**Hand-over after the visit to a university robotics laboratory**

The laboratory teaches self-driving and wants a four-wheel autonomous research rover: a small drive-by-wire vehicle that steers like a car and carries sensors and a computer. Its own technicians run the fleet and repair it with hand tools. With the partner laboratories we expect 300 a year.

It runs on floors, ramps and paved paths, in dry weather only. Students add and move equipment every term and don't want to drill for it.

It must:
- carry its equipment plus 45 kg
- reach 7 km/h on the level, climb a 10° ramp loaded without a time limit, and stay parked there without power
- turn with its outermost tyre inside a 2 m radius, and steer from lock to lock in 1 s, standing and loaded
- cross a 25 mm cable ramp one wheel at a time with the other wheels on the floor, and never have less than 50 mm under it
- work for 2 hours with the computer at full load; the drive supply is 48 V, to suit their chargers
- stay within 1,150 mm long, 800 mm wide (wheels straight) and 1,550 mm high, and 130 kg without the 45 kg
- have an emergency stop, at least 600 mm above the floor, that blocks the drive and brakes even if the drive electronics fail, and leaves the computer on
- let one person push it without power, with the drive unable to start meanwhile.

Equipment to fit:
- Lidar, 125 mm across: one 1/4-20 thread and two pins 88.9 mm apart. Its eye sits at least 1,200 mm up, with a clear view all round down to 15° below the horizontal.
- Two satellite antennas with 5/8-11 threads, at least 400 mm apart.
- Forward radar, 138 × 91 mm, four M5 holes at 122 × 68 mm.
- Computer, 350 × 164 × 174 mm, 24 V, 250 W, ports within reach.
- Monitor with a 75 mm square hole pattern.
- The 12 V devices together take about 50 W.

## Design

**1. What the ramp, the floor and the knocks ask**

I estimate 118 kg empty, so 163 kg loaded.
- Ramp: 163 × 9.81 × (sin 10° + 0.02 rolling drag) = 310 N. On 150 mm wheels that is 46 N m, continuous.
- Wheel load: about 400 N each. I take three times that, 1,200 N, for knocks.
- Steering at a standstill: 0.8 × 400 N × 60 mm mean friction arm = 19 N m. I take 20 N m a wheel, to be tested.

**2. A narrow nose and a wide middle**

The wheelbase is 680 mm and the track 594 mm. With 132 mm tyres the width is 726 mm. The 300 mm long traction battery lies across the middle, where the body is 358 mm wide. A body of that width all the way forward fails: at full lock a front tyre reaches to 160 mm from the centreline, and the body's side would stand at 179 mm. So the nose narrows to 167 mm.

**3. A welded chassis under a cabin without drilling**

The chassis takes the wheel forces. It is welded from 25 × 25 × 2 mm S355 tube with a 50 × 25 mm keel. Bolted profile would hang every wheel force on the friction of bracket screws.

The cabin has the opposite need. A sheet cabin would want new holes each term, so I use 30 × 30 mm slotted 6063-T6 profile, where M6 nuts drop into the slots anywhere. Six M6 bolts hold it to sleeves welded through the frame tubes, and four more hold two slotted rails on the rear deck.

**4. One motor, one brake, two driven wheels**

Two wheel motors would need two drivers and two brakes to release. One motor on a rigid rear axle with a differential needs one of each.

- The motor gives 2.55 N m at 3,000 rpm. A single gear stage of 21.9:1 with a 15-tooth, module 1.5 pinion needs a wheel about 490 mm across, larger than the tyre. Two stages, 88/22 and 82/15, fit.
- Torque: 2.55 × 21.9 = 56 N m, about 52 N m after losses, against 46 N m.
- Speed: 3,000 / 21.9 = 137 rpm, or 7.7 km/h.
- The spring-applied brake on the motor's tail holds 6 × 21.9 = 131 N m. The ramp pulls with 42 N m.
- Each half shaft takes half of the brake's torque. Its 14.5 mm neck sees 16 × 66,000 / (π × 14.5³) = 110 MPa, modest beside the 430 MPa shear yield of tempered 42CrMo4.

**5. Steering that ignores the bumps**

A rack on a linear rail pushes two tie rods. They are as long as the wishbones, 173 mm, and parallel to them, so wheel travel does not steer the wheels when they point ahead. A swinging arm of 75 mm would move the inner joints 9 mm fore and aft at full lock.

The steering arms are splayed 17°. With 36 mm of rack each way, the inner wheel turns 36° and the outer 28°.

At full lock the levers are 36 and 74 mm, so the rack needs 20/0.036 + 20/0.074 = about 830 N. The gearmotor's 12 N m on a 13.5 mm pinion radius gives 890 N, and 1,330 N at peak. The pinion's shaft has an outer bearing in a hood, because the teeth push it sideways.

**6. Four wheels on the cable ramp**

A rigid chassis would lift a wheel on a 25 mm ramp. Each wheel therefore has 30 mm of travel up and 15 mm down from the empty stance. The 45 kg takes about 9 mm of the upward travel (441 N / 4 / 12 N/mm).

- Front: double wishbones of 20 mm 6061-T6 plate. A 1,200 N knock puts 1,200 × 70 mm = 84 N m on the lower arm at the damper's eye. Its weakest section, 1,740 mm³, sees 48 MPa in bending.
- Stub axle: the same knock acts 54 mm from the knuckle, which gives 197 MPa in its 15 mm shank of 42CrMo4.
- Rear: four 150 mm trailing links on rubber bushes and a Panhard rod.
- Springs: about 12 N/mm at each front wheel and each rear damper. The rear axle is soft in roll, so a 25 mm ramp shifts only about 30 N from wheel to wheel.

**7. Sensors above and ahead**

A lidar on the roof, which is 925 mm up, would look out at 990 mm. A taller cabin would add weight high up, so a 60 × 3 mm tube mast carries only the lidar. The antennas stand 234 mm ahead of and behind the mast. The radar stands on two short arms, which bring its face 22 mm ahead of the front tyres.

**8. Stopping without software**

Three stop buttons lie in series, each with two closed contacts. Two are at the rear, on the black box and behind the shelf. Someone in front would have to reach round for them, so the third stands on the cabin's front. The first contacts feed the contactor's coil and the driver's safe torque off input. The second lie in the brake coil's own lead. Any button therefore closes the brake whatever the driver does.

The computer runs from a separate 24 V, 30 Ah equipment battery and stays on. For pushing, a sprung lever frees the brake by cable. It is squeezed against the left rear pillar, about 800 mm up. A knob that locks would leave the rover without any brake when the pusher loses hold of it on a ramp; letting go of the lever closes the brake. The lever's contact opens the contactor, and a holding relay on the controller board keeps it open until someone starts the drive again on the radio control. The cable hangs behind the deck, but not as far back as the tyres reach.

Leads to the rear axle have slack loops. The lidar's lead is tied to the mast.

**9. Making 300 a year**

This volume suits cutting from stock and does not carry moulds or dies.
- Frame: sawn tube and laser-cut S235 plates, welded and powder coated. Threads and seats are masked.
- Covers and black box: laser-cut DC01 sheet. Deck and skirts stay flat; the rest are bent from flat patterns with open bends.
- Wishbones and rear links: laser-cut plate. The bores are reamed; the lower arm also gets a drilled hole for the damper's bolt, and the upper arm a thread for its rod end.
- Shafts and hubs: turned. Gears and splines are also hobbed and hardened, so they need run-out for the hob.
- Gear case and lid: milled from 6061-T6, with the case's seats cut in one set-up.
- Rims: two spun halves, welded.
- Cabin: sawn profile, drilled in jigs, with laser-cut 5052-H32 sheets for floor, shelf and roof.
- Bought: motors, drivers, batteries, dampers, tyres, bearings, differential gears, rod ends, linear rail.

**10. Assembly and service**

1. Weld and coat the frame; hang the drivers on the battery tray.
2. Fit the steering unit, complete on its plate.
3. Fit the upper wishbones, then the front dampers, which pass through them, then the lower wishbones with their knuckles, the hubs and the tie rods.
4. Build the rear axle on the bench; hang it on links, dampers and Panhard rod.
5. Slide in the traction battery and lay the leads under the deck; fit deck and black box.
6. Bolt on the lower cabin with computer and equipment battery, then the upper cabin.
7. Add mast, lidar, both stop stations, release lever and radar; lay the other cables.
8. Lead the release cable through the rear cover and hook it to the brake; close the covers and fit the wheels.
9. Set toe and steering zero.

The traction battery charges through a socket in the black box. To take it out, remove both front wheels and both side covers, unplug its leads from the right, undo four screws below and slide it out to the left. The leads are reached through a gap of 39 mm, so this is slow work.

**11. Check against the brief**

- 45 kg extra: drive and springs are sized for it; to be tested. Free floor beside computer and battery is narrow, so bulky loads need brackets on the profile.
- 7 km/h: met, 7.7.
- 10° ramp: 52 N m against 46, with losses and rolling drag estimated; to be tested on a long climb. Parking: met while both rear wheels grip, 131 against 42. Nose downhill, each must hold 140 N under a load of about 290 N, with the centre of gravity taken as 0.5 m up; that asks a friction of 0.48, which dry paving should give, to be tested. If one has no grip, the open differential lets the rover roll away: until the front wheels have brakes, two wedges must therefore come with each rover, to be set downhill of its front wheels whenever it is parked on a ramp. They aren't in the model yet.
- 2 m radius: met, about 1.65 m at the tyre's edge.
- Lock to lock in 1 s: not shown. Rated speed gives 0.85 s without run-up; to be tested, as the margin at full lock is only 7%. If it fails, the gearmotor must be stronger.
- 25 mm ramp: met by calculation: 30 N of an empty rover's 290 N wheel load shifts, so no wheel lifts.
- 50 mm clearance: 57 mm under the front eyes of the rear links at full bump; to be tested, as the tyres' squash takes some of the 7 mm left. If it takes more, the dampers' upward stroke must be shortened.
- 2 hours: 720 Wh / 307 W = 2.3 h for the equipment, if its battery is replaced before it falls to 85%. The traction battery's 48 V × 18 Ah = 864 Wh allows 430 W on average, enough for mostly level driving (32 N × 2.14 m/s = 68 W at the wheels) but not for 2 hours of ramps (310 N, 663 W). How much climbing those hours hold must be asked of the laboratory. Both to be tested as the batteries age.
- 48 V drive supply: met.
- Size: met, 1,002 × 726 × 1,382 mm, within 1,150 × 800 × 1,550.
- Mass: 106 kg summed by groups, 118 kg summed by pieces; both under 130, the second by only 9%; the sums must be reconciled and a rover weighed.
- Stop: met while both rear wheels grip; one button's head at the rear and one at the front are 676 mm up, above the 600. All three buttons have their two contacts in the same two lines.
- Pushing: the lever frees the brake and blocks the drive, met; the push needed to turn gears and motor, and the squeeze needed at the lever, are to be tested. Meanwhile the steering has no power, and nothing brakes the rover until the hand lets go.
- Lidar: met, eye at 1,330 mm for 1,200; its own lead comes no nearer than 25° below the horizontal, outside the 15° asked.
- Antennas: met, 468 mm apart for 400.
- Radar, computer and monitor: met, on their own hole patterns. The computer's port field faces the open left side; its supply, video and drive CAN plugs face the right side, which is open too.
- No drilling: met in the cabin and on the two deck rails.
- Repair with hand tools: met for bolted units only. Pressed-in bearings, bushes and ball joints need a press, or spares of the parts that hold them, supplied ready pressed.

Trade-offs, of which I accept only the scrub and the brushing by hand; the others stay open:
- The open differential loses drive, and the brake its hold, if one rear wheel has no grip. Parking and stopping need brakes on the front wheels too, which must be designed.
- The steering has no brake and loses power when a stop button is pressed. If tests show that the front wheels then wander, the gearmotor needs a brake.
- At full lock the outer wheel turns 1.7° more than ideal and scrubs.
- Loaded, the body may roll about 8° per g; to be tested, and the safe speed at full lock worked out.
- Large covers and open profile ends need their edges brushed by hand.

design.py (build123d, millimetres) builds the pieces and their assembly, and ends with product, the parts list, where each made piece names the folder of its shop programs. Part 1 of 5:

FILE: design.py
"""Four-wheel autonomous research rover: a drive-by-wire Ackermann chassis under a cabin of slotted profile. It heads toward -x."""

import math
from collections import defaultdict, namedtuple
from contextlib import contextmanager

from build123d import *


UP, DOWN, FORE, AFT, LEFT, RIGHT = (Vector(v) for v in ((0, 0, 1), (0, 0, -1), (-1, 0, 0), (1, 0, 0), (0, -1, 0), (0, 1, 0)))
SIDES = {"left": -1, "right": 1}
BOTH = (-1, 1)
STANDING = (Align.CENTER, Align.CENTER, Align.MIN)
PITCH = {3: 0.5, 4: 0.7, 5: 0.8, 6: 1, 8: 1.25, 10: 1.5, 12: 1.75}
CLEAR = {3: 3.4, 4: 4.5, 5: 5.5, 6: 6.6, 8: 9, 10: 11}
CLINCH_HOLE, RIVET_NUT_D = {4: 5.4, 6: 8.7}, 6  # sheets take self-clinching nuts, and tubes blind rivet nuts
LEAD_IN, TIGHT = 0.5, 0.02  # a bearing's seat is that much under size, N7; hardened pins and bushes are drawn that much over
EDGE_BREAK = 0.3  # on cut edges that a hand meets
Bore = namedtuple("Bore", "at way d depth kind", defaults=["drill"])  # kind: drill, ream, seat (flat floor), sink, or tapped: tap (through), blind, mouth (of a longer hole)
Gear = namedtuple("Gear", "module teeth start end shift", defaults=[0])
Damper = namedtuple("Damper", "length bump droop")  # between its eyes as drawn, and its stroke each way
Unit = namedtuple("Unit", "at size ears sockets")  # a cased unit: the middle of its base, its size, its screw ears, and name: (point, way out)

# Wheels: 12 x 5.00-6 tyres
WHEELBASE, TRACK = 680, 594
FRONT_X, REAR_X, WHEEL_Y = -WHEELBASE / 2, WHEELBASE / 2, TRACK / 2
TYRE_R, TYRE_W, BEAD_R, BEAD_GRIP = 150, 132, 76, 1.6
AXLE_Z = TYRE_R
TYRE_SKIN = [(84, 54.5), (96, 62.5), (110, TYRE_W / 2), (127, 61.5), (140, 49.5), (147.7, 29), (TYRE_R, 0)]
TYRE_ROOM = [(86, 46), (110, 58), (133, 44), (TYRE_R - 10, 0)]
TREAD_PITCHES, SHOULDER_RIBS, TREAD_DEPTH = 16, 48, 3
RIM_T, RIM_BEND = 2, 2
RIM_PATH = [(25.15, 1), (57, 1), (58, 21), (66, 24), (68, 37), (BEAD_R - 1, 40), (BEAD_R - 1, 54), (84, 55.5)]
WHEEL_STUDS = [(40 * math.cos(a), 40 * math.sin(a)) for a in map(math.radians, range(0, 360, 90))]  # four M10 on PCD 80
VALVE_AT, VALVE_WAY, VALVE_D = Vector(57.5, 0, 11.5).rotate(Axis.Z, 45), Vector(-1, -1, 0).normalized(), 11.5  # rim hole for a TR87 bent stem
BUMP, DROOP = 30, 15  # wheel travel up and down from the empty stance

# Frame of 25 x 25 x 2 tube, under the covers
TUBE, TUBE_WALL, TUBE_R, KEEL_W = 25, 2, 3, 50
DECK_Z, DECK_T, COVER_T, LUG_T, TRAY_T = 310, 2, 1.5, 4, 2
TOP_Z, SILL_Z = DECK_Z - DECK_T - TUBE / 2, 137.5
FRAME_Z = TOP_Z - TUBE / 2
KEEL_Z = SILL_Z - TUBE
SIDE_Y, NOSE_Y = 165, 69.5
NOSE_X, BAY_FRONT, BAY_REAR, TAIL_X = -425, -45, 182.5, 418.5
CROSS_X = (BAY_FRONT + TUBE / 2, BAY_REAR - TUBE / 2, TAIL_X - TUBE / 2)
TRAY_X, TRAY_Z, TRAY_TOP = (BAY_FRONT + TUBE, BAY_REAR - TUBE), SILL_Z + TUBE / 2, 262
BASE_BOLTS_X, DECK_BOLTS_X = (10, 130), (235, 340)
SLEEVE_D, SLEEVE_L = 12, TUBE
PACK_GUIDE, PACK_GUIDE_Y, PACK_GUIDE_Z, PACK_STOP, PACK_HOLE = (6, 12), (-160, 140), 160.5, (100, 72), 8  # the guides leave the battery 0.75 each side, and the holes take that up

# Body covers
FLANK_Y, CHEEK_Y = SIDE_Y + TUBE / 2 + COVER_T / 2, NOSE_Y + TUBE / 2 + COVER_T / 2
COVER_PATH = [(-314, CHEEK_Y), (-106, CHEEK_Y), (-96, 138), (-50, FLANK_Y), (BAY_REAR - 0.5, FLANK_Y)]
COVER_LOW, CHEEK_LOW, SKIRT_LOW, COVER_TOP = 123, 140, 98, DECK_Z - DECK_T - 0.3
CHEEK_NOTCH = [(-320, 214), (-293, 214, 3), (-293, 190, 3), (-250, 190, 4), (-250, CHEEK_LOW, 3), (-116, CHEEK_LOW, 3), (-116, 100), (-320, 100)]
ARCH_W, ARCH_TOP, TAIL_Y, TAIL_CUT = 74, 214, 170, 224
CHEEK_SCREWS, FLANK_SCREWS_X = [(-280, TOP_Z), (-150, TOP_Z)], (-10, 150)
SKIRT_SCREWS_X, TAIL_SCREWS_X, TAB_SCREW = (215, 299), (372, 402), (195, 174)

# Front suspension: equal double wishbones
KINGPIN_Y, PIVOT_Y, BALL_RISE, BALL_DROP = 228, 55, 38, 48
LOWER_Z, UPPER_Z, TOWER_Z = AXLE_Z - BALL_DROP, AXLE_Z + BALL_RISE, 258
ARM_L, ARM_T, ARM_EYE, ARM_TIP = KINGPIN_Y - PIVOT_Y, 20, 103, 143
BULKHEAD_GAP, EYE_W, PIN_D, PIN_HOLE = 82, 22, 8, 8.3
EYE_PLAY = 0.2  # a sleeve or ball goes between its lugs with that play, and its bolt then draws them tight on it
PIVOT_D, PIVOT_SEAT, JOINT_SEAT = 12, 14, 28  # the bushes' bore and seat, and the ball joint's seat
PIVOT_SLEEVE = [(PIVOT_D - 0.04, EYE_PLAY / 2, BULKHEAD_GAP - EYE_PLAY / 2)], []
ARM_HALF, LEG_W, FORK_HALF = BULKHEAD_GAP / 2 - 1.3, 14, 25
ARM_OUTLINE = [(ARM_HALF - LEG_W, 62, 20), (ARM_HALF - LEG_W, -12, 1), (ARM_HALF, -12, 1), (ARM_HALF, 68, 20), (FORK_HALF, 90, 6), (FORK_HALF, 116, 6)]
UPPER_TIP, LOWER_TIP = [(12, 133, 8), (12, ARM_TIP, 1)], [(20, 135, 20), (20, ARM_L + 20, 18)]
ARM_FORK = [(EYE_W / 2, 118, 3), (EYE_W / 2, 86, 10)]
ROD_ENDS = {8: (24, 9, 16, 12, 42, 25), 10: (28, 10.5, 19, 14, 48, 28)}  # ISO 12240-4 series K: head, its width, ball, its width, length, thread
BALL_SPACERS = {8: (8.2, 14, 1.6), 10: (10.2, 16, 2)}  # bore, outside, thick: narrow, so that a rod end's housing tilts past them at full bump
KNUCKLE_W, KNUCKLE_H, STEER_ARM, STEER_ARM_T = 30, 58, (72, -22), 10
STUB_D = 15
SWING = [math.degrees(math.asin(lift / ARM_L)) for lift in (-DROOP, BUMP)]
FRONT_REACH = [math.hypot(ARM_EYE * math.cos(a), TOWER_Z - LOWER_Z - ARM_EYE * math.sin(a)) for a in map(math.radians, (SWING[0], 0, SWING[1]))]
FRONT_DAMPER = Damper(FRONT_REACH[1], FRONT_REACH[1] - FRONT_REACH[2], FRONT_REACH[0] - FRONT_REACH[1])
SPRING_SEAT, SEAT_D, DAMPER_D, BUMP_STOP, BUMP_SQUEEZE = 30, 44, 28, 18, 6
FRONT_SPRING = dict(wire=6.5, outer=43, active_coils=7.5, free_length=135, fitted_length=FRONT_DAMPER.length - 2 * SPRING_SEAT)  # 12 N/mm at the wheel

# Hubs, along their axes from the wheel's middle plane: (diameter, from, to)
HUB_IN, HUB_OUT, HUB_FACE = -41, 13, -RIM_T
FRONT_HUB = [(50, HUB_IN, -12), (100, -12, HUB_FACE), (50, HUB_FACE, HUB_OUT)], [(42 - TIGHT, HUB_IN, HUB_IN + 12), (36, HUB_IN + 12, HUB_OUT - 12), (42 - TIGHT, HUB_OUT - 12, HUB_OUT)]
HUB_SPACER = [(26, HUB_IN + 12, HUB_OUT - 12)], [(20.2, HUB_IN + 12, HUB_OUT - 12)]
KNUCKLE_FACE = KINGPIN_Y - WHEEL_Y + KNUCKLE_W / 2
STUB_BACK, SPINDLE_END = KNUCKLE_FACE - KNUCKLE_W + 1.5, HUB_OUT - 1.5
THREAD_L, RUN_OUT, SPINDLE_WASHER = 22, 2.8, (12.5, 26, 5)
SPINDLE = [(12, SPINDLE_END, SPINDLE_END + THREAD_L)]
STUB_AXLE = [(12, STUB_BACK - THREAD_L, STUB_BACK), (STUB_D - 0.04, STUB_BACK, KNUCKLE_FACE), (26, KNUCKLE_FACE, HUB_IN), (20, HUB_IN, SPINDLE_END), *SPINDLE], []
SPACER_L = (BULKHEAD_GAP - EYE_W) / 2
DAMPER_SPACER = [(16, 0, SPACER_L)], []
END_BEARING, HUB_BACK = -35, -28
REAR_HUB = [(38, HUB_BACK, -12), (100, -12, HUB_FACE), (50, HUB_FACE, HUB_OUT)], [(20.02, HUB_BACK, HUB_OUT)]
BEARING_SPACER = [(26.5, END_BEARING, HUB_BACK)], [(20.1, END_BEARING, HUB_BACK)]
HUB_KEY, HUB_KEY_AT = (6, 32), -9

# Steering: a rack on an EG15 linear rail, pushed by a gearmotor whose pinion runs between two bearings
TIE_X, TIE_Y, TIE_Z = FRONT_X + STEER_ARM[0], KINGPIN_Y + STEER_ARM[1], AXLE_Z + STEER_ARM_T / 2 + 7.6
TIE_IN, TIE_END, TIE_AF = TIE_Y - ARM_L, 27, 13
PLATE_X, PLATE_T, RAIL_Z, GUIDE_H = -220, 6, 173, 24
RAIL_L, CARRIAGE = 140, (56.8, 34)
RACK_L, RACK_H, RACK_W, RACK_T, RACK_TRAVEL = 85, 50, 40, 10, 36
RACK_X, RACK_Z = PLATE_X - GUIDE_H, AXLE_Z + STEER_ARM_T / 2 - RACK_T
STEER_PINION = Gear(1.5, 18, 22, 36)
STEER_HUB = [(20, 3, STEER_PINION.start), (30, STEER_PINION.start, STEER_PINION.end)], [(10, 3, STEER_PINION.end)]
PINION_R = STEER_PINION.module * STEER_PINION.teeth / 2
PITCH_Z = RACK_Z + RACK_H - STEER_PINION.module
PINION_Z = PITCH_Z + PINION_R
RAIL_SCREWS_Y, CARRIAGE_SCREWS = (-60, 0, 60), [(y, z) for y in (-13, 13) for z in (-13, 13)]
GEARMOTOR_SCREWS = [(y, z) for y in (-16, 16) for z in (-16, 16)]
STEER_SCREWS = [(y, z) for y in (-38, 38) for z in (137, 156)]
STOP_PIN = (8, 20)
STOP_PINS = [(s * (CARRIAGE[0] / 2 + RACK_TRAVEL + 1 + STOP_PIN[0] / 2), RAIL_Z - 13 - PINION_Z) for s in BOTH]  # the carriage meets them 1 beyond the controller's range
HOOD_H, HOOD_ROOM, HOOD_FLANGE, HOOD_Y, HOOD_SILL = 49, (34, 39), 10, (-17.5, 28), -10.5
HOOD_W, HOOD_FLANGE_W = 48, 76
HOOD_SCREWS, ENCODER_SCREWS = [(x, y) for x in (-31, 31) for y in (-4, 21)], [(-16, 16), (16, 16)]

# The gear case is packed with grease, and its joint faces take liquid sealant
# Rear axle, in its own frame: x aft, y up, z to the left from the middle of the differential
DIFF_Y = 75
RING, LAY_PINION, LAY_GEAR, MOTOR_PINION = Gear(1.5, 82, 21, 37, -0.3), Gear(1.5, 15, 19, 38.5, 0.3), Gear(1.25, 88, 48.5, 60), Gear(1.25, 22, 48, 61)  # spur teeth, 21.9 to 1
BACKLASH = 0.1
LAY_AT = (-RING.module * (RING.teeth + LAY_PINION.teeth) / 2, 0)
MOTOR_AT = (LAY_AT[0], LAY_GEAR.module * (LAY_GEAR.teeth + MOTOR_PINION.teeth) / 2)
CASE_BACK, CASE_FLOOR, CASE_FACE, LID_FACE = 4, 17, 61, 77
LID_OUTLINE = [(-137, -69, 38), (69, -69, 38), (69, 69, 25), (5, 69, 30), (-30, 111, 12), (-116, 111, 12), (-137, 69, 40)]
CASE_ROOMS = [((0, 0), 64), (LAY_AT, 59), (MOTOR_AT, 22)]
LID_SCREWS, LID_DOWELS = [(50, 50), (50, -50), (-40, -60), (-119, -50), (-125, 54), (-21, 75)], [(-107, -59), (38, 59)]
BELL_SCREWS = [(55 * math.cos(a), 55 * math.sin(a)) for a in map(math.radians, range(30, 360, 60))]
FLANGE_SCREWS = [(33 * math.cos(a), 33 * math.sin(a)) for a in map(math.radians, range(45, 360, 90))]
CARRIER_SCREWS = [(39 * math.cos(a), 39 * math.sin(a)) for a in map(math.radians, range(45, 360, 90))]
MOTOR_FRAME, MOTOR_SPIGOT, MOTOR_SHAFT = 86, 73, (14, 32)  # NEMA 34 brushless motor
MOTOR_SCREWS = [(x, y) for x in (-34.8, 34.8) for y in (-34.8, 34.8)]
BREATHER_AT = (LAY_AT[0], 111, 28)
WAVE_WASHERS, WAVE_GAP = {32: 26.5, 47: 40}, 1.5  # outside: bore. One bearing of each shaft floats in the lid against one
DIFF_ROOM, SIDE_HUB, SIDE_WASHER, PLANET_WASHER = 18, (24, 27), (42, 1.5), (18, 1)  # a side gear's pilot and its end; thrust washers: across, thick
PLANET_ROOM, PLANET_FLOOR, TOOTH_PLAY = (30, 50.2, 5.5), -16, 0.1  # the slot that holds the planets: wide, between its flats, corners
SEAL_D, TRUNNION_BORE = 18, 19
SPIGOT_RELIEF = 0.5  # under the end of the ring gear's spigot, so that the gear seats on the carrier's flange alone
CARRIER = [(25, -42, -30), (31, -30, -29), (44, -29, -23), (66, -23, 13), (90, 13, RING.start)], [(TRUNNION_BORE, -42, -SIDE_HUB[1] - 0.5), (SIDE_HUB[0], -SIDE_HUB[1] - 0.5, -DIFF_ROOM), (46, -DIFF_ROOM, DIFF_ROOM - SPIGOT_RELIEF), (56, DIFF_ROOM - SPIGOT_RELIEF, RING.start)]
RING_BLANK = [(55.96, DIFF_ROOM, RING.start), (125.1, RING.start, RING.end), (29, RING.end, CASE_FACE), (25, CASE_FACE, CASE_FACE + 12)], [(SIDE_HUB[0], DIFF_ROOM, SIDE_HUB[1] + 0.5), (TRUNNION_BORE, SIDE_HUB[1] + 0.5, CASE_FACE + 12)]
LAY_SEAT = 17
LAYSHAFT = [(15, CASE_FLOOR - 9, CASE_FLOOR), (19, CASE_FLOOR, LAY_PINION.start), (26.4, LAY_PINION.start, LAY_PINION.end), (LAY_SEAT, LAY_PINION.end, CASE_FACE), (15, CASE_FACE, CASE_FACE + 9)], []
LAY_BLANK = [(32, LAY_PINION.end, LAY_GEAR.start), (112.5, LAY_GEAR.start, LAY_GEAR.end)], [(LAY_SEAT - TIGHT, LAY_PINION.end, LAY_GEAR.end)]
LAY_KEY, LAY_KEY_AT = (5, 20), 49.5  # pressed on and keyed: the key alone bears the brake's 24 N m at 94 MPa
MOTOR_BLANK = [(30, MOTOR_PINION.start, MOTOR_PINION.end), (23, MOTOR_PINION.end, LID_FACE - 6)], [(MOTOR_SHAFT[0], MOTOR_PINION.start, LID_FACE - 6)]
BEVEL_MODULE, SIDE_TEETH, PLANET_TEETH, CROSS_PIN = 2.5, 16, 10, (8, 65)
LOCK_PIN, LOCK_PIN_AT = (3, 26), (0, 29, -23)
AXLE_OD, AXLE_ID = 48, 36  # the bore is the wheel bearing's shoulder
BELL_END, FLANGE_END, SEAL_Z = -48, LID_FACE + 10, {"left": LID_FACE + 4.5, "right": -50}  # each seal's back lies on its shoulder, and its lip faces the grease
BELL = [(AXLE_ID - 0.4, -54, BELL_END), (58, BELL_END, -36), (78, -36, -6), (124, -6, CASE_BACK), (91.94, CASE_BACK, 6)], [(20, -54, -50), (28, -50, -43), (38, -43, -42), (47 - TIGHT, -42, -30.5), (70, -30.5, 6)]
TUBE_FLANGE = [(37.94, LID_FACE - 2.5, LID_FACE), (82, LID_FACE, FLANGE_END), (AXLE_ID - 0.4, FLANGE_END, FLANGE_END + 5)], [(28, LID_FACE - 2.5, LID_FACE + 4.5), (20, LID_FACE + 4.5, FLANGE_END + 5)]
DIFF_FROM_WHEEL = {"left": -WHEEL_Y - DIFF_Y, "right": -WHEEL_Y + DIFF_Y}
TUBE_START = {"left": DIFF_FROM_WHEEL["left"] + FLANGE_END, "right": DIFF_FROM_WHEEL["right"] - BELL_END}
AXLE_TUBES = {side: ([(AXLE_OD, start, -30)], [(AXLE_ID, start, END_BEARING - 12), (42 - TIGHT, END_BEARING - 12, END_BEARING), (44.5, END_BEARING, END_BEARING + 1.85), (42 - TIGHT, END_BEARING + 1.85, -30)]) for side, start in TUBE_START.items()}
SPLINE, SPLINE_PLAY = Gear(0.5, 32, 9, 28), 0.04  # involute spline with ISO 53 teeth, measured from the middle of the differential; 21 MPa on its flanks as the brake closes
SPLINE_TIP, SPLINE_MINOR = (SPLINE.module * (SPLINE.teeth + 2 * s) for s in (1, -1))
NECK, SEAL_LAND = (14.5, 41), {"left": 94, "right": 64}  # the hob runs out in the neck
HALF_SHAFTS = {side: ([(SPLINE_TIP, z + SPLINE.start, z + SPLINE.end), (NECK[0], z + SPLINE.end, z + NECK[1]), (SEAL_D, z + NECK[1], z + SEAL_LAND[side]), (25, z + SEAL_LAND[side], END_BEARING - 12), (20, END_BEARING - 12, SPINDLE_END), *SPINDLE], []) for side, z in DIFF_FROM_WHEEL.items()}

# Rear suspension: four trailing links on spherical rubber bushes, a Panhard rod, and two dampers with ball eyes
LINK_Y, LINK_X, LINK_L, LINK_RISE, LINK_T, LINK_EYE, LINK_BUSH, LINK_HOLE = 150, 202, 150, 46, 15, 17, 25, 10.3
LUG_Y = (LINK_Y - EYE_W / 2 - LUG_T, LINK_Y + EYE_W / 2)
DAMPER_X, DAMPER_LOW, REAR_DAMPER = 392, 106, Damper(160, BUMP, DROOP)
LINK_SWING, EYE_TILT = [math.degrees(math.asin(lift / LINK_L)) for lift in (-DROOP, BUMP)], 5
AXLE_ROLL = math.degrees(math.asin((BUMP + DROOP) / (2 * LINK_Y)))  # one damper closed, the other open
REAR_SPRING = dict(wire=4.5, outer=39, active_coils=8.5, free_length=116, fitted_length=REAR_DAMPER.length - 2 * SPRING_SEAT)  # 12 N/mm
PANHARD_L, PANHARD_RISE, PANHARD_SEAT = 150, 8, 7.6  # level at mid travel, it moves the axle 1.6 sideways at most; a ball stands that far off its seat
PANHARD_LUG_X = TAIL_X - TUBE - PLATE_T
PANHARD_TOP = Vector(PANHARD_LUG_X - PANHARD_SEAT, -90, 246)
PANHARD_LOW = PANHARD_TOP + (0, math.sqrt(PANHARD_L ** 2 - PANHARD_RISE ** 2), -PANHARD_RISE)
HORN = Vector(PANHARD_LOW.X - PANHARD_SEAT - REAR_X, PANHARD_LOW.Z - AXLE_Z, DIFF_Y - PANHARD_LOW.Y)  # where it is bolted to the gear case
CASE_OUTLINE = [*LID_OUTLINE[:3], (HORN.X, 69, 11), (HORN.X, HORN.Y + 15, 5), *LID_OUTLINE[4:]]

# Cabin of 30 x 30 profile, slot 8
BEAM, SHEET_T = 30, 3
SLOT = [(4.1, 16), (4.1, 12.8), (8.25, 12.8), (8.25, 9.65), (5.1, 6.5)]
SLOT_DEPTH, CORE_D, CORNER_HOLE, BEAM_R = 8.5, 6.8, (11.5, 3.6), 2
CROSS_L, CABIN_Y = 2 * SIDE_Y - BEAM, SIDE_Y + BEAM / 2
POST_X = (NOSE_X + BEAM / 2, 185)
BASE_Z, WAIST_Z, ROOF_Z = DECK_Z + BEAM / 2, 633, 907
POST_H = WAIST_Z - BEAM / 2 - DECK_Z
FLOOR_TOP, SHELF_TOP, ROOF_TOP = (z + BEAM / 2 + SHEET_T for z in (BASE_Z, WAIST_Z, ROOF_Z))
WAIST_END, DECK_RAIL_END = 421, 386
PILLARS = {"Front pillar": (-406, 17), "Rear pillar": (399, -22)}  # where each stands on the waist, and its lean aft
PILLAR_RISE = ROOF_Z - WAIST_Z - BEAM
MAST_X, MAST_D, MAST_WALL, SEAT_Z, LIDAR_Z = -30, 60, 3, 1258, 1268
MAST_SCREWS = [(x, y) for x in (-33, 33) for y in (-33, 33)]
WAIST_CROSS_X, ROOF_CROSS_X = (POST_X[0], WAIST_END - BEAM / 2), (-312, MAST_X - 33, MAST_X + 33, 287)
FLOOR_SCREWS_X, SHELF_SCREWS_X, ROOF_SCREWS_X = (-300, -110, 80), (-140, 78, 226), (-270, -100, 245)
ROOF_X, SHEET_Y = (-331, 304), SIDE_Y + 12
ANGLE_W = 28
FOOT_T, SPIGOT_L = 6, 24
MAST_L = SEAT_Z - ROOF_TOP - FOOT_T
MAST_FOOT = [(120, 0, FOOT_T), (MAST_D - 2 * MAST_WALL - 0.4, FOOT_T, FOOT_T + SPIGOT_L)], [(34, 0, FOOT_T + SPIGOT_L)]
LIDAR_SEAT = [(MAST_D - 2 * MAST_WALL - 0.4, -SPIGOT_L, 0), (125, 0, LIDAR_Z - SEAT_Z)], [(34, -SPIGOT_L, 0), (6.8, 0, LIDAR_Z - SEAT_Z)]
MAST_WAYS = [Vector(0, 1, 0).rotate(Axis.Z, a) for a in (0, 120, 240)]
LIDAR_D, LIDAR_H, WINDOW, LIDAR_PINS = 125, 114, (33, 92), (-44.45, 44.45)
TIES_Z = (1027, 1083)
ANTENNA_X, ANTENNA_Z, ANTENNA_D, UNC_5_8 = (MAST_X - 234, MAST_X + 234), 1006, 158, (15.875, 25.4 / 11)
ANTENNA_FOOT = [(88, 0, 8)], [(CLEAR[8], 0, 8)]
POST_L = ANTENNA_Z - ROOF_TOP - 8
ANTENNA_POST = [(20, 0, POST_L), (12.4, POST_L, POST_L + 4), (UNC_5_8[0], POST_L + 4, POST_L + 18)], []  # 5/8-11 UNC stud
BUMPER_Z, RADAR_ARM_Y, RADAR_X, RADAR_Z, RADAR_PLATE = (405, 435), 32, -478, 440, (152, 94, 6)
RADAR_SCREWS = [(y, z) for y in (-61, 61) for z in (-34, 34)]
PANEL_Z, PANEL_SCREWS_Z = 455, (480, 560)
SCREEN_PLATE, SCREEN_UP, SCREEN_SCREWS = (20, 182), 135, (45, 155)  # measured up the rear pillars
VESA = [(y, SCREEN_UP + v) for y in (-37.5, 37.5) for v in (-37.5, 37.5)]  # VESA 75
GUARD_X, GUARD_TOP, GUARD_SCREWS_X = (-364, -190), 758, (-340, -215)

# Black box on the rear deck, and the cased units
BOX_X, BOX_Y, BOX_TOP, BOX_T = (245, 395), 125, 408, 1.5
BOX_FLOOR, BOX_FOOT = DECK_Z + BOX_T, 22
BOX_SCREWS = [(x, s * (BOX_Y + 14)) for x in (270, 370) for s in BOTH]
PANEL_UNITS, PANEL_UNIT_Z, PANEL_HOLE = {"Stop button": -70, "Isolator": 25, "Charge socket": 85}, 370, 22.3  # IEC 60947-5-1 panel holes
AERIAL_AT, AERIAL_BARREL = Vector(BOX_X[1], -22, 346), (6.35, 10)  # SMA bulkhead socket, 1/4-36
RELEASE_AT, RELEASE_BEND = Vector(TAIL_X + COVER_T, -20, 222), 55  # where the parking brake's Bowden cable goes through the rear cover, and its radius
LEVER_UP, LEVER_SCREWS_X, LEVER_GLAND = 50, (10, 30), (44, 9, 16)  # the lever that frees the brake: how far up the rear pillar it starts, its screws, and its two glands, one each side of y
BOARD_AT, BOARD, BOARD_HOLES = (290, -66, DECK_Z + 10), (70, 100, 1.6), [(x, y) for x in (-30, 30) for y in (-45, 45)]
BOARD_PLUGS = {"supply": (28, -5), "stop": (28, -29), "radio": (28, 24), "coil": (-28, 28), "drives": (-28, 2), "computer": (-28, -24)}
DECK_WAY, BOX_WAY = (274, 95), (100, 385)
SHELF_WAYS, ROOF_WAY = [(-230, 55), (-55, -92)], (110, 55)
DECK_WAY_D, GROMMET_D = 36, 28
COMPUTER_FEET = [(x, y) for x in (-150, 150) for y in (-93, 93)]
ISOLATOR_H, SOCKET_L = 8, 6
TRACTION_SCREWS = [(-55, -120), (55, -120), (-55, 120), (55, 90)]  # they match one way round only
PHASES = {"U": 24, "V": 38, "W": 52}  # along the motor from its flange
MOTOR_SOCKETS = {**PHASES, "feedback": 80, "brake": 112}
UNITS = {
    "Traction battery": Unit((sum(TRAY_X) / 2, 0, TRAY_Z + TRAY_T), (160, 300, 92), [], {"plus": ((50, 102, 92), UP), "minus": ((50, 60, 92), UP), "charge": ((50, 86, 92), UP)}),
    "Traction driver": Unit((TRAY_X[1] + 17.5, -50, 160), (35, 110, 80), [(-40, 88), (40, 88)], {
        "plus": ((0, 55, 66), RIGHT), "minus": ((8, 55, 52), RIGHT), "can": ((10, 55, 38), RIGHT), "bus": ((-7, 55, 10), RIGHT), "link": ((-12.5, 55, 24), RIGHT),
        "brake": ((12, 20, 80), UP), "torque off": ((12, 2, 80), UP), "return": ((12, -16, 80), UP), **{name: ((17.5, 50 + DIFF_Y - LID_FACE - MOTOR_SOCKETS[name], 8), AFT) for name in (*PHASES, "feedback")}}),
    "Steering driver": Unit((TRAY_X[0] - 15, 0, 168), (30, 110, 70), [(-64, 35), (64, 35)], {"bus": ((0, 48, 70), UP), "link": ((0, 26, 70), UP), "encoder": ((0, -30, 70), UP), "motor": ((-15, -44, 39), FORE)}),
    "Steering fuse": Unit((TRAY_X[1] + 10, 90, 166), (20, 50, 24), [(-33, 5), (33, 5)], {"in": ((0.5, -25, 18), LEFT), "out": ((0.5, 25, 18), RIGHT)}),
    "Charge fuse": Unit((TRAY_X[1] + 10, 90, 212), (20, 50, 24), [(-33, 5), (33, 5)], {"in": ((0, -4, 24), UP), "out": ((10, 18, 12), AFT)}),
    "Control fuse": Unit((376, 56, BOX_FLOOR), (20, 40, 18), [(0, -28), (0, 28)], {"in": ((0, 4, 18), UP), "out": ((0, -10, 18), UP)}),
    "Stop station": Unit((WAIST_END + 32, 0, WAIST_Z - 35), (64, 64, 50), [(-44, 35), (44, 35)], {"in": ((0, 16, 0), DOWN), "out": ((0, -16, 0), DOWN), "release": ((0, -32, 15), LEFT)}),
    "Contactor": Unit((278, 25, BOX_FLOOR), (44, 44, 52), [(30, 12), (0, -30)], {"in": ((22, -6, 42), AFT), "out": ((0, 22, 40), RIGHT), "coil": ((-16, -22, 44), LEFT), "tap": ((8, -10, 52), UP), "torque off": ((-14, 22, 30), RIGHT)}),
    "Main fuse": Unit((328, 86, BOX_FLOOR), (24, 56, 20), [(20, 0), (-20, -20)], {"in": ((0, 16, 20), UP), "out": ((0, -16, 20), UP)}),
    "Control converter": Unit((364, -22, BOX_FLOOR), (44, 50, 20), [(-12, 33), (-12, -33)], {"plus": ((-10, 16, 20), UP), "minus": ((-18, 0, 20), UP), "out": ((-10, -18, 20), UP)}),
    "Receiver": Unit((364, -92, BOX_FLOOR), (36, 24, 14), [(9, 20), (9, -20)], {"out": ((-12, -4, 14), UP), "aerial": ((4, -4, 14), UP)}),
    "Computer": Unit((-216, 7, FLOOR_TOP + ISOLATOR_H), (350, 164, 174), [], {"net": ((-70, -82, 110), LEFT), "radar": ((112, -82, 20), LEFT), "supply": ((-6, 82, 128), RIGHT), "video": ((30, 82, 128), RIGHT), "can": ((96, 82, 34), RIGHT)}),
    "Equipment battery": Unit((74, -9, FLOOR_TOP), (172, 218, 139), [], {"out": ((-54, 109, 80), RIGHT)}),
    "Converter": Unit((-185, -117.5, SHELF_TOP), (220, 65, 36), [], {"in": ((-15, 0, 36), UP), "out": ((-110, 0, 14), FORE)}),
    "Network switch": Unit((20, -107.5, SHELF_TOP), (110, 65, 34), [(63, -22), (-30, 40.5)], {"supply": ((-44, -10, 34), UP), "computer": ((-30, 15.5, 34), UP), "lidar": ((42, 0, 34), UP), "router": ((10, 15.5, 34), UP), "navigation": ((22, -18, 34), UP)}),
    "Fuse box": Unit((-232, -40, SHELF_TOP), (114, 70, 58), [(-65, 0), (65, 0)], {"in": ((-4, 35, 42), RIGHT), "return": ((2, 35, 28), RIGHT), "computer": ((9, 35, 42), RIGHT), "converter": ((32, 0, 58), UP)}),
    "Terminal strip": Unit((-345, 50, SHELF_TOP), (36, 170, 28), [(-26, -60), (-26, 60)], {"in": ((0, -85, 14), LEFT), "switch": ((18, -70, 14), AFT), "router": ((18, -22, 14), AFT), "navigation": ((18, 50, 9), AFT), "lidar": ((18, 62, 21), AFT), "screen": ((18, 76, 14), AFT), "radar": ((-18, 20, 14), FORE)}),
    "Router": Unit((-55, 18, SHELF_TOP), (200, 130, 60), [(-65, 73), (65, 73)], {"supply": ((-100, 10, 14), FORE), "net": ((100, -58, 18), AFT)}),
    "Navigation unit": Unit((222, 5, SHELF_TOP), (150, 250, 62), [(-83, -60), (-83, 60), (83, -60), (83, 30)], {"supply": ((-75, 95, 9), FORE), "net": ((-75, -100, 18), FORE), "pulse": ((-75, -5, 40), FORE), "front": ((75, 75, 40), AFT), "rear": ((75, 60, 40), AFT)}),
    "Lidar box": Unit((-5, 0, ROOF_Z - BEAM / 2 - 35), (160, 100, 35), [], {"lidar": ((80, 20, 14), AFT), "supply": ((67, 15, 0), DOWN), "pulse": ((67, 0, 0), DOWN), "net": ((67, -15, 0), DOWN)}),
}
CONVERTER_ANGLES_X, BATTERY_ANGLE_X = (-251, -90), 22
POLE_PITCH = 6  # plus and minus in the equipment battery's socket
LIDAR_BOX_SCREWS = [(MAST_X - 33, -62), (MAST_X + 33, 62)]

# Drilled holes of the made pieces, each in its piece's frame
VENT = [Bore((0, 0, -TUBE / 2), UP, 4, TUBE_WALL)]
SLEEVE_HOLE = [Bore((0, 0, SLEEVE_L), DOWN, 6, SLEEVE_L, "tap")]
SIDE_TUBE_HOLES = [*(Bore((x, 0, TUBE / 2), DOWN, SLEEVE_D + 0.2, TUBE) for x in BASE_BOLTS_X + DECK_BOLTS_X), *(Bore((x, TUBE / 2, 0), LEFT, RIVET_NUT_D, TUBE_WALL) for x in FLANK_SCREWS_X + SKIRT_SCREWS_X + TAIL_SCREWS_X)]
SILL_HOLES = [Bore((x, TUBE / 2, 0), LEFT, RIVET_NUT_D, TUBE_WALL) for x in FLANK_SCREWS_X]
NOSE_TUBE_HOLES = [Bore((POST_X[0], 0, TUBE / 2), DOWN, SLEEVE_D + 0.2, TUBE), *(Bore((x, TUBE / 2, 0), LEFT, RIVET_NUT_D, TUBE_WALL) for x, _ in CHEEK_SCREWS)]
TAB_HOLES = [Bore((TAB_SCREW[0] - BAY_REAR, 0, LUG_T), DOWN, 4, LUG_T, "tap")]
TRAY_UNITS = {"Steering driver": FORE, "Traction driver": AFT, "Steering fuse": AFT, "Charge fuse": AFT}  # which wall each hangs on
TRAY_NUTS = [(Vector(TRAY_X[out == AFT], UNITS[name].at[1] + y, UNITS[name].at[2] + z) - out * TRAY_T, out) for name, out in TRAY_UNITS.items() for y, z in UNITS[name].ears]
BOX_UNITS = ("Control converter", "Receiver", "Contactor", "Main fuse", "Control fuse")
BOX_UNIT_SCREWS = [(UNITS[name].at[0] + x, UNITS[name].at[1] + y) for name in BOX_UNITS for x, y in UNITS[name].ears]
DECK_BOLTS = [(x, s * SIDE_Y) for x in BASE_BOLTS_X + DECK_BOLTS_X for s in BOTH] + [(POST_X[0], s * NOSE_Y) for s in BOTH]
DECK_NUTS = {4: BOX_SCREWS + BOX_UNIT_SCREWS}
BUSH_HOLES = [Bore((s * ARM_HALF, 0, 0), Vector(-s, 0, 0), PIVOT_SEAT, LEG_W, "ream") for s in BOTH]
UPPER_ARM_HOLES = [*BUSH_HOLES, Bore((0, ARM_TIP, 0), LEFT, 10, ARM_TIP - ARM_FORK[0][1], "tap")]
LOWER_ARM_HOLES = [*BUSH_HOLES, Bore((FORK_HALF, ARM_EYE, 0), FORE, PIN_D + 0.2, 2 * FORK_HALF), Bore((0, ARM_L, ARM_T / 2), DOWN, JOINT_SEAT, ARM_T, "ream")]
PIVOT_HOLE, SPACER_HOLE = ([Bore((0, 0, 0), UP, PIN_D + 0.2, length)] for length in (BULKHEAD_GAP, SPACER_L))
UPRIGHT_HOLES = [Bore((0, 0, KNUCKLE_H / 2), DOWN, 10 - PITCH[10], KNUCKLE_H), *(Bore((0, 0, s * KNUCKLE_H / 2), DOWN * s, 10, 18, "mouth") for s in BOTH), Bore((0, KNUCKLE_W / 2, 0), LEFT, STUB_D, KNUCKLE_W, "ream")]
STEER_ARM_HOLE = [Bore((*STEER_ARM, STEER_ARM_T / 2), DOWN, 8, STEER_ARM_T, "tap")]
STUD_HOLES = [Bore((x, y, HUB_FACE), DOWN, 10, 10, "tap") for x, y in WHEEL_STUDS]
RIM_HOLES = [Bore((x, y, RIM_T), DOWN, 10.5, RIM_T) for x, y in WHEEL_STUDS]
VALVE_HOLE = [Bore(VALVE_AT - VALVE_WAY * 2, VALVE_WAY, VALVE_D, 4)]
ROD_LENGTHS = {"Tie rod": ARM_L, "Panhard rod": PANHARD_L}  # between their balls
ROD_HOLES = {name: [Bore((s * (length / 2 - TIE_END), 0, 0), Vector(-s, 0, 0), 8, 22, "blind") for s in BOTH] for name, length in ROD_LENGTHS.items()}
RACK_HOLES = [*(Bore((RACK_X - TIE_X, s * TIE_IN, RACK_T), DOWN, 8, RACK_T, "tap") for s in BOTH), *(Bore((0, y, RAIL_Z - RACK_Z + z), AFT, CLEAR[4], RACK_T) for y, z in CARRIAGE_SCREWS)]
PLATE_HOLES = [*(Bore((y, z, 0), DOWN, d, PLATE_T, "tap") for d, spots in ((4, [(y, RAIL_Z - PINION_Z) for y in RAIL_SCREWS_Y]), (6, [(y, z - PINION_Z) for y, z in STEER_SCREWS] + HOOD_SCREWS)) for y, z in spots),
               *(Bore((y, z, 0), DOWN, STOP_PIN[0], PLATE_T, "ream") for y, z in STOP_PINS)]
HOOD_SEAT = Bore((0, 0, HOOD_ROOM[1]), UP, 26 - TIGHT, 8)
HOOD_FRONT_HOLES = [Bore((0, 0, HOOD_H), DOWN, 20, HOOD_H - HOOD_ROOM[1]), *(Bore((x, y, HOOD_H), DOWN, 3, 7, "blind") for x, y in ENCODER_SCREWS)]
HOOD_BACK_HOLES = [*(Bore((x, y, 0), UP, CLEAR[6], HOOD_FLANGE) for x, y in HOOD_SCREWS), *(Bore((x, y, 0), UP, 8, 5, "seat") for x, y in GEARMOTOR_SCREWS if y > 0)]
STEER_SET_HOLE = [Bore((0, 10, 7.5), LEFT, 4, 5.6, "tap")]
MOTOR_SET_HOLE = [Bore((0, 11.5, MOTOR_PINION.end + 5), LEFT, 4, 5, "tap")]
LOCK_HOLE = Bore(LOCK_PIN_AT, UP, LOCK_PIN[0], LOCK_PIN[1] + 4)
CARRIER_HOLES = [Bore((0, 33, 0), LEFT, CROSS_PIN[0], 66, "ream"), *(Bore((x, y, RING.start), DOWN, 6, 8, "tap") for x, y in CARRIER_SCREWS)]
RING_HOLES = [Bore((x, y, RING.end), DOWN, d, depth, kind) for d, depth, kind in ((CLEAR[6], RING.end - RING.start, "drill"), (11, 7, "seat")) for x, y in CARRIER_SCREWS]
LAY_HOLES = [Bore((33 * math.cos(a), 33 * math.sin(a), LAY_GEAR.end), DOWN, 20, LAY_GEAR.end - LAY_GEAR.start) for a in map(math.radians, range(30, 360, 60))]
BELL_HOLES = [Bore((x, y, CASE_BACK), DOWN, 6, 10, "tap") for x, y in BELL_SCREWS]
FLANGE_HOLES = [Bore((x, y, LID_FACE), UP, 6, 10, "tap") for x, y in FLANGE_SCREWS]
CASE_HOLES = [*(Bore((x, y, CASE_FACE), DOWN, 5, 16, "blind") for x, y in LID_SCREWS), *(Bore((x, y, CASE_FACE), DOWN, 5, 10, "ream") for x, y in LID_DOWELS),
              *(Bore((x, y, CASE_FLOOR), DOWN, d, depth, kind) for x, y in BELL_SCREWS for d, depth, kind in ((CLEAR[6], CASE_FLOOR - CASE_BACK, "drill"), (11, 6, "seat")))]
BREATHER_HOLE = [Bore(BREATHER_AT, LEFT, 5, 21), Bore(BREATHER_AT, LEFT, 6, 10, "mouth")]
HORN_HOLE = [Bore(HORN, FORE, 8, 23, "blind")]
LID_HOLES = [*(Bore((x, y, CASE_FACE), UP, d, 16, kind) for spots, d, kind in ((LID_SCREWS, CLEAR[5], "drill"), (LID_DOWELS, 5.03, "ream"), (FLANGE_SCREWS, CLEAR[6], "drill")) for x, y in spots),
             *(Bore((x, y, CASE_FACE), UP, 11, 6.5, "seat") for x, y in FLANGE_SCREWS), *(Bore((MOTOR_AT[0] + x, MOTOR_AT[1] + y, CASE_FACE), UP, 5, 16, "tap") for x, y in MOTOR_SCREWS)]
LINK_HOLES = [Bore((x, 0, LINK_T / 2), DOWN, LINK_BUSH, LINK_T, "ream") for x in (0, LINK_L)]
MAST_HOLES = [Bore(way * MAST_D / 2 + (0, 0, z), -way, CLEAR[4], MAST_WALL + 0.3) for way in MAST_WAYS for z in (SPIGOT_L / 2, MAST_L - SPIGOT_L / 2)]
FOOT_HOLES = [*(Bore((x, y, FOOT_T), DOWN, CLEAR[6], FOOT_T) for x, y in MAST_SCREWS), *(Bore(way * 27 + (0, 0, FOOT_T + SPIGOT_L / 2), -way, 4, 10.3, "tap") for way in MAST_WAYS)]
SEAT_HOLES = [*(Bore((0, y, LIDAR_Z - SEAT_Z), DOWN, 4, LIDAR_Z - SEAT_Z, "ream") for y in LIDAR_PINS), *(Bore(way * 27 + (0, 0, -SPIGOT_L / 2), -way, 4, 10.3, "tap") for way in MAST_WAYS)]
ANTENNA_HOLE = [Bore((0, 0, 0), UP, 8, 18, "blind")]
RADAR_HOLES = [*(Bore((y, z, RADAR_PLATE[2]), DOWN, 5, RADAR_PLATE[2], "tap") for y, z in RADAR_SCREWS), *(Bore((s * RADAR_ARM_Y, BUMPER_Z[1] + BEAM - RADAR_Z, RADAR_PLATE[2]), DOWN, CLEAR[8], RADAR_PLATE[2], "sink") for s in BOTH)]
FLOOR_NUTS = {4: [(UNITS["Computer"].at[0] + x, UNITS["Computer"].at[1] + y) for x, y in COMPUTER_FEET],
              6: [(BATTERY_ANGLE_X, UNITS["Equipment battery"].at[1] + s * (UNITS["Equipment battery"].size[1] / 2 + BEAM / 2)) for s in BOTH]}
SHELF_UNITS = ("Network switch", "Fuse box", "Terminal strip", "Router", "Navigation unit")
SHELF_NUTS = {4: [(UNITS[name].at[0] + x, UNITS[name].at[1] + y) for name in SHELF_UNITS for x, y in UNITS[name].ears]}

Beam = namedtuple("Beam", "start end holes mitres", defaults=[(0, 0)])  # a length of profile along x; a mitre leans its cut toward +x as z rises


def tapped_ends(start, end, lead=0):
    return [Bore((start - lead, 0, 0), AFT, 8, 24 + lead, "mouth"), Bore((end + lead, 0, 0), FORE, 8, 24 + lead, "mouth")]


def key_holes(places):
    """Holes through which a hexagon key reaches a screw whose head lies in the far slot."""
    return [Bore((x, BEAM / 2, 0), LEFT, 6, BEAM) for x in places]


def bolt_holes(places):
    """M6 bolts whose heads lie on the floor of the upper slot."""
    return [Bore((x, 0, BEAM / 2), DOWN, d, depth) for x in places for d, depth in ((CLEAR[6], BEAM), (11, 4))]


def core_screw(foot, lean, way):
    """The head's seat and the direction of an M8 x 40 screw that crosses a rail into the core of an upright, whose end lies at foot."""
    along = Vector(math.sin(math.radians(lean)), 0, math.cos(math.radians(lean))) * way
    return Vector(foot) - along * 20, along


def core_holes(x, lean, way):
    seat, along = core_screw((x, 0, way * BEAM / 2), lean, way)
    return [Bore(seat - along * 15, along, CLEAR[8], 38), Bore(seat - along * 15, along, 14, 15, "seat")]


PILLAR_TOPS = {name: x + PILLAR_RISE * math.tan(math.radians(lean)) for name, (x, lean) in PILLARS.items()}
PILLAR_L = {name: PILLAR_RISE / math.cos(math.radians(lean)) for name, (_, lean) in PILLARS.items()}
ROOF_ENDS = [PILLAR_TOPS[name] + BEAM / 2 * (math.tan(math.radians(lean)) + end / math.cos(math.radians(lean))) for end, (name, (_, lean)) in zip(BOTH, PILLARS.items())]
BASE_ENDS = (POST_X[0] + BEAM / 2, POST_X[1] - BEAM / 2)
BEAMS = {
    "Base rail": Beam(*BASE_ENDS, tapped_ends(*BASE_ENDS) + bolt_holes(BASE_BOLTS_X)),
    "Deck rail": Beam(POST_X[1] + BEAM / 2 + 0.5, DECK_RAIL_END, bolt_holes(DECK_BOLTS_X)),
    "Cross rail": Beam(-CROSS_L / 2, CROSS_L / 2, tapped_ends(-CROSS_L / 2, CROSS_L / 2)),
    "Nose rail": Beam(-CROSS_L / 2, CROSS_L / 2, tapped_ends(-CROSS_L / 2, CROSS_L / 2) + bolt_holes((-NOSE_Y, NOSE_Y))),
    "Post": Beam(0, POST_H, [tapped_ends(0, POST_H)[1], *key_holes([BEAM / 2]), Bore((BEAM / 2, 0, BEAM / 2), DOWN, 6, BEAM)]),
    "Waist rail": Beam(NOSE_X, WAIST_END, [*(hole for x, lean in PILLARS.values() for hole in core_holes(x, lean, 1)), *core_holes(POST_X[1], 0, -1)]),
    "Waist cross rail": Beam(-CROSS_L / 2, CROSS_L / 2, []),
    "Roof rail": Beam(*ROOF_ENDS, [*(hole for name, (_, lean) in PILLARS.items() for hole in core_holes(PILLAR_TOPS[name], lean, -1)), *key_holes(ROOF_CROSS_X)], tuple(lean for _, lean in PILLARS.values())),
    **{name: Beam(0, PILLAR_L[name], tapped_ends(0, PILLAR_L[name], 2), (-lean, -lean)) for name, (_, lean) in PILLARS.items()},
    "Bumper rail": Beam(-CABIN_Y, CABIN_Y, []),
    "Radar arm": Beam(RADAR_X, NOSE_X, tapped_ends(RADAR_X, NOSE_X)[:1]),
}


# ---- Sketches and features that many pieces share

def outline(corners, plane=Plane.XY):
    """A polygon; a corner's third number is its radius."""
    turning = sum(a[0] * b[1] - b[0] * a[1] for a, b in zip(corners, [*corners[1:], corners[0]]))
    with BuildSketch(plane) as sketch:
        Polygon(*[c[:2] for c in (corners if turning > 0 else corners[::-1])], align=None)
        for corner in corners:
            if len(corner) > 2:
                fillet(sketch.vertices().sort_by_distance((*corner[:2], 0))[0], corner[2])
    return sketch.sketch


def symmetric(half):
    """The corners of a right half, and their mirror images."""
    return [*half, *((-c[0], *c[1:]) for c in reversed(half))]


def lengthwise(half):
    """The corners of an upper half, and their mirror images."""
    return [*half, *((c[0], -c[1], *c[2:]) for c in reversed(half))]


def strip(path, thickness, radius):
    """The corners of a bent sheet's section, from its middle line and inner radius."""
    ways = [(Vector(b) - Vector(a)).normalized() for a, b in zip(path, path[1:])]
    faces = {1: [], -1: []}
    for point, before, after in zip(path, [ways[0], *ways], [*ways, ways[-1]]):
        normal = UP.cross(before + after).normalized()
        bend = before.cross(after).Z
        for side, corners in faces.items():
            p = Vector(point) + normal * (side * thickness / 2 / normal.dot(UP.cross(after)))
            corners.append((p.X, p.Y, radius + thickness * (side * bend < 0)) if abs(bend) > 1e-6 else (p.X, p.Y))
    return faces[1] + faces[-1][::-1]


def contour(steps, inward, toothed=None):
    """(radius, z) along a turned surface, with a lead-in chamfer on each outer corner; inward is -1 for a bore."""
    points = []
    for k, (d, start, end) in enumerate(steps):
        for z, beside, way in ((start, k - 1, 1), (end, k + 1, -1)):
            drop = (d - steps[beside][0]) / 2 * inward if 0 <= beside < len(steps) else d
            groove = 0 < beside < len(steps) - 1 and all((steps[n][0] - steps[beside][0]) * inward > 0 for n in (beside - 1, beside + 1)) and (steps[beside][2] - steps[beside][1] < 5 or d < steps[2 * beside - k][0])
            sharp = d < 8 or drop < 2 * LEAD_IN or end - start < 3 * LEAD_IN or groove or (toothed and start == toothed.start)
            points += [(d / 2, z)] if sharp else [(d / 2 - inward * LEAD_IN, z), (d / 2, z + way * LEAD_IN)][::way]
    return points


def rim_radius(gear):
    return gear.module * (gear.teeth / 2 + gear.shift - 1.25) - 0.1


def turned(outside, bore, toothed=None):
    """The half section of a turned piece, in the XZ plane; a gear's ends under its teeth."""
    inner = contour(bore, -1) if bore else [(0, outside[0][1]), (0, outside[-1][2])]
    outer = contour(outside, 1, toothed)
    if toothed:
        outer = [(rim_radius(toothed) if math.isclose(r, toothed.module * (toothed.teeth / 2 + toothed.shift + 1)) else r, z) for r, z in outer]
    return outline(outer + inner[::-1], Plane.XZ)


def drill(holes):
    """Cuts the holes into the part being built. A blind thread has its core hole three pitches deeper."""
    for hole in holes:
        with Locations(Plane(hole.at, z_dir=hole.way)):
            Cylinder(hole.d / 2, hole.depth, align=STANDING, mode=Mode.SUBTRACT)
            if hole.kind == "blind":
                Cylinder((hole.d - PITCH[hole.d]) / 2, hole.depth + 3 * PITCH[hole.d], align=STANDING, mode=Mode.SUBTRACT)
            if hole.kind == "sink":
                Cone(hole.d, 0, hole.d, align=STANDING, mode=Mode.SUBTRACT)


def pierce(spots, d, plane=Plane.XY):
    """Round holes through the part being built, square to the plane."""
    with BuildSketch(plane) as sketch:
        with Locations(*spots):
            Circle(d / 2)
    extrude(sketch.sketch, 500, both=True, mode=Mode.SUBTRACT)


def break_edges(sheet, thickness, size):
    """Breaks the cut outline of the bent sheet being built, on both of its sides. With a size of 0 it stays square, as the laser leaves it."""
    across = lambda edge: math.isclose(edge.length, thickness, abs_tol=1e-4)
    rim = [face for face in sheet.faces() if any(map(across, face.edges()))]
    if size:
        chamfer([edge for face in rim for edge in face.edges() if not across(edge)], size)


OPEN_ENDS = {"Keel": BOTH, "Nose tube": (-1,), "Post": (-1,), "Deck rail": (1,), "Waist rail": BOTH, "Roof rail": BOTH, "Bumper rail": BOTH}  # sawn ends that nothing covers, along x


def break_ends(length, name, within=0):
    """Breaks the open ends of the tube or profile being built: slots and holes within that distance of its axis are chamfered, and the rest is rounded."""
    inside = lambda edge: max(map(abs, tuple(edge.center(CenterOf.BOUNDING_BOX))[1:])) < within
    for way in OPEN_ENDS.get(name, ()):
        end = lambda: length.faces().filter_by(lambda face: face.normal_at().X * way > 0.9).sort_by(SortBy.AREA)[-1]
        if within:
            chamfer(end().edges().filter_by(inside), EDGE_BREAK)
        fillet([edge for edge in end().edges() if not inside(edge)], EDGE_BREAK)


def nut_holes(nuts):
    for d, spots in nuts.items():
        pierce(spots, CLINCH_HOLE[d])


def flank(gear, play=BACKLASH, addendum=1, dedendum=1.25):
    """(radius, half angle) up one involute flank, from root to tip."""
    pitch, pressure = gear.module * gear.teeth / 2, math.radians(20)
    base, datum = pitch * math.cos(pressure), pitch + gear.shift * gear.module
    root, tip = datum - dedendum * gear.module, datum + addendum * gear.module
    involute = lambda r: math.tan(a := math.acos(min(base / r, 1))) - a
    half = lambda r: (gear.module * (math.pi / 2 + 2 * gear.shift * math.tan(pressure)) - play) / (2 * pitch) + involute(pitch) - involute(r)
    low = max(base, root)
    return [(r, half(r)) for r in ([root] if root < base else []) + [low, datum, tip]]


def polar(r, angle):
    return (r * math.cos(angle), r * math.sin(angle))


def teeth(gear, *form):
    """A gear's or a spline's outline; one tooth points along +x."""
    side, step, edges = flank(gear, *form), 2 * math.pi / gear.teeth, []
    for k in range(gear.teeth):
        rising, falling = ([polar(r, k * step + s * half) for r, half in side] for s in BOTH)
        for points in (rising, falling):
            edges += [Edge.make_three_point_arc(*points[-3:]), *([Edge.make_line(*points[:2])] if len(points) > 3 else [])]
        edges += [Edge.make_line(rising[-1], falling[-1]), Edge.make_line(falling[0], polar(side[0][0], (k + 1) * step - side[0][1]))]
    return Face(Wire(edges))


KEYWAY_TO = {10: (3, 6.4), 14: (5, 9.3), 17: (5, 10.8), 20: (6, 12.8)}  # DIN 6885: width, and the hub's groove from the axis

def keyway(shaft):
    """Broaches the keyway for that shaft through the part being built, toward +x."""
    Box(KEYWAY_TO[shaft][1], KEYWAY_TO[shaft][0] + 0.03, 200, align=(Align.MIN, Align.CENTER, Align.CENTER), mode=Mode.SUBTRACT)


def key_floor(shaft):
    return KEYWAY_TO[shaft][1] - 0.3 - KEYWAY_TO[shaft][0]


def key_seat(shaft, key, z):
    """Mills the seat of a round-ended key into the shaft being built, on its +x side."""
    with BuildSketch(Plane.YZ.offset(key_floor(shaft))) as seat:
        with Locations((0, z)):
            SlotOverall(key[1], key[0], rotation=90)
    extrude(seat.sketch, shaft, mode=Mode.SUBTRACT)


def lathe_piece(shape, holes=()):
    with BuildPart() as piece:
        revolve(turned(*shape), Axis.Z)
        drill(holes)
    return piece.part


# ---- Frame

FRAME_TUBES = {  # from, to, width, holes
    "Side tube": (BAY_FRONT, TAIL_X - COVER_T, TUBE, SIDE_TUBE_HOLES),
    "Sill tube": (BAY_FRONT, BAY_REAR, TUBE, SILL_HOLES),
    "Nose tube": (NOSE_X, BAY_FRONT, TUBE, NOSE_TUBE_HOLES),
    "Cross tube": (TUBE / 2 - SIDE_Y, SIDE_Y - TUBE / 2, TUBE, VENT),
    "Frame post": ((TRAY_Z - FRAME_Z) / 2, (FRAME_Z - TRAY_Z) / 2, TUBE, VENT),
    "Keel": (FRONT_X - BULKHEAD_GAP / 2 - LUG_T, BAY_REAR, KEEL_W, []),
}


def frame_tube(name):
    start, end, width, holes = FRAME_TUBES[name]
    with BuildPart() as tube:
        with BuildSketch(Plane.YZ.offset(start)):
            RectangleRounded(width, TUBE, TUBE_R)
            RectangleRounded(width - 2 * TUBE_WALL, TUBE - 2 * TUBE_WALL, TUBE_R - TUBE_WALL, mode=Mode.SUBTRACT)
        extrude(amount=end - start)
        break_ends(tube, name)
        drill(holes)
    return tube.part


def make_side_tube():
    return frame_tube("Side tube")


def make_sill_tube():
    return frame_tube("Sill tube")


def make_nose_tube():
    return frame_tube("Nose tube")


def make_cross_tube():
    return frame_tube("Cross tube")


def make_frame_post():
    return frame_tube("Frame post")


def make_keel():
    return frame_tube("Keel")


def make_bolt_sleeve():
    """Welded through a frame tube, so that a cabin bolt does not crush it."""
    with BuildPart() as sleeve:
        Cylinder(SLEEVE_D / 2, SLEEVE_L, align=STANDING)
        drill(SLEEVE_HOLE)
    return sleeve.part


def make_bulkhead():
    """Carries the wishbone pivots and the damper's upper eye; it straddles the keel."""
    notch, low, edge = KEEL_W / 2 + 0.25, LOWER_Z - 14, PIVOT_Y + 16
    with BuildPart() as plate:
        extrude(outline(symmetric([(notch, KEEL_Z + TUBE / 2), (notch, low, 2), (edge, low, 12), (edge, 128, 12), (58, AXLE_Z, 20), (edge, 172, 12), (edge, FRAME_Z)])), LUG_T)
        extrude(outline(symmetric([(34, 146, 12), (34, 264, 12)])), LUG_T, mode=Mode.SUBTRACT)
        pierce([(s * PIVOT_Y, z) for s in BOTH for z in (LOWER_Z, UPPER_Z, TOWER_Z)], PIN_HOLE)
    return plate.part


def make_steering_lug():
    low = KEEL_Z + TUBE / 2
    with BuildPart() as lug:
        extrude(outline(symmetric([(50, low, 3), (50, low + 44, 8)])), PLATE_T)
        pierce(STEER_SCREWS, CLEAR[6])
    return lug.part


def link_lug(top):
    """Stands against the rear of the battery bay and takes the front eyes of two links."""
    low, nose = AXLE_Z - LINK_RISE - 14, LINK_X + 15
    with BuildPart() as lug:
        extrude(outline([(BAY_REAR, low, 3), (nose, low, 12), (nose, AXLE_Z + LINK_RISE + 14, 15), (BAY_REAR + 14, top), (BAY_REAR, top)]), LUG_T)
        pierce([(LINK_X, AXLE_Z + s * LINK_RISE) for s in BOTH], LINK_HOLE)
    return lug.part


def make_inner_link_lug():
    return link_lug(TOP_Z + 6)


def make_outer_link_lug():
    return link_lug(FRAME_Z)


def make_damper_lug():
    rise = FRAME_Z - DAMPER_LOW - REAR_DAMPER.length
    with BuildPart() as lug:
        extrude(outline([(-13, -13, 10), (13, -13, 10), (23, rise), (-13, rise, 3)]), LUG_T)
        pierce([(0, 0)], PIN_HOLE)
    return lug.part


def make_panhard_lug():
    """Lapped on the tail's cross tube; the Panhard rod's frame end is bolted to its front."""
    low, high = FRAME_Z - PANHARD_TOP.Z, TOP_Z + 6 - PANHARD_TOP.Z
    with BuildPart() as lug:
        extrude(outline([(-13, -13, 10), (10, -13, 10), (55, low, 6), (55, high, 3), (-13, high, 3)]), PLATE_T)
        pierce([(0, 0)], PIN_HOLE)
    return lug.part


def make_cover_tab():
    with BuildPart() as tab:
        extrude(outline(lengthwise([(0, 9), (22, 9, 4)])), LUG_T)
        drill(TAB_HOLES)
    return tab.part


def make_battery_tray():
    """A channel across the frame; the motor drivers hang on the outside of its walls."""
    front, rear, low, top = TRAY_X[0] + TRAY_T / 2, TRAY_X[1] - TRAY_T / 2, TRAY_T / 2, TRAY_TOP - TRAY_Z
    with BuildPart() as tray:
        extrude(outline(strip([(front, top), (front, low), (rear, low), (rear, top)], TRAY_T, TRAY_T), Plane.XZ), SIDE_Y + 5, both=True)
        pierce([(sum(TRAY_X) / 2 + x, y) for x, y in TRACTION_SCREWS], PACK_HOLE)
        drill([Bore(spot - UP * TRAY_Z, out, CLINCH_HOLE[4], TRAY_T) for spot, out in TRAY_NUTS])
    return tray.part


def make_battery_guide():
    """A strip on the tray's wall, with a ramp where the battery enters; turned over, it serves the other wall."""
    (thick, high), (start, end) = PACK_GUIDE, PACK_GUIDE_Y
    with BuildPart() as guide:
        extrude(outline([(-thick / 2, start - thick / 2), (thick / 2, start + thick / 2), (thick / 2, end), (-thick / 2, end)]), high / 2, both=True)
    return guide.part


def make_battery_stop():
    """The battery meets it when its screw holes line up; turned round, its handle meets it and the cover will not close."""
    with BuildPart() as stop:
        extrude(outline(symmetric([(PACK_STOP[0] / 2, 0), (PACK_STOP[0] / 2, PACK_STOP[1], 8)])), LUG_T)
    return stop.part
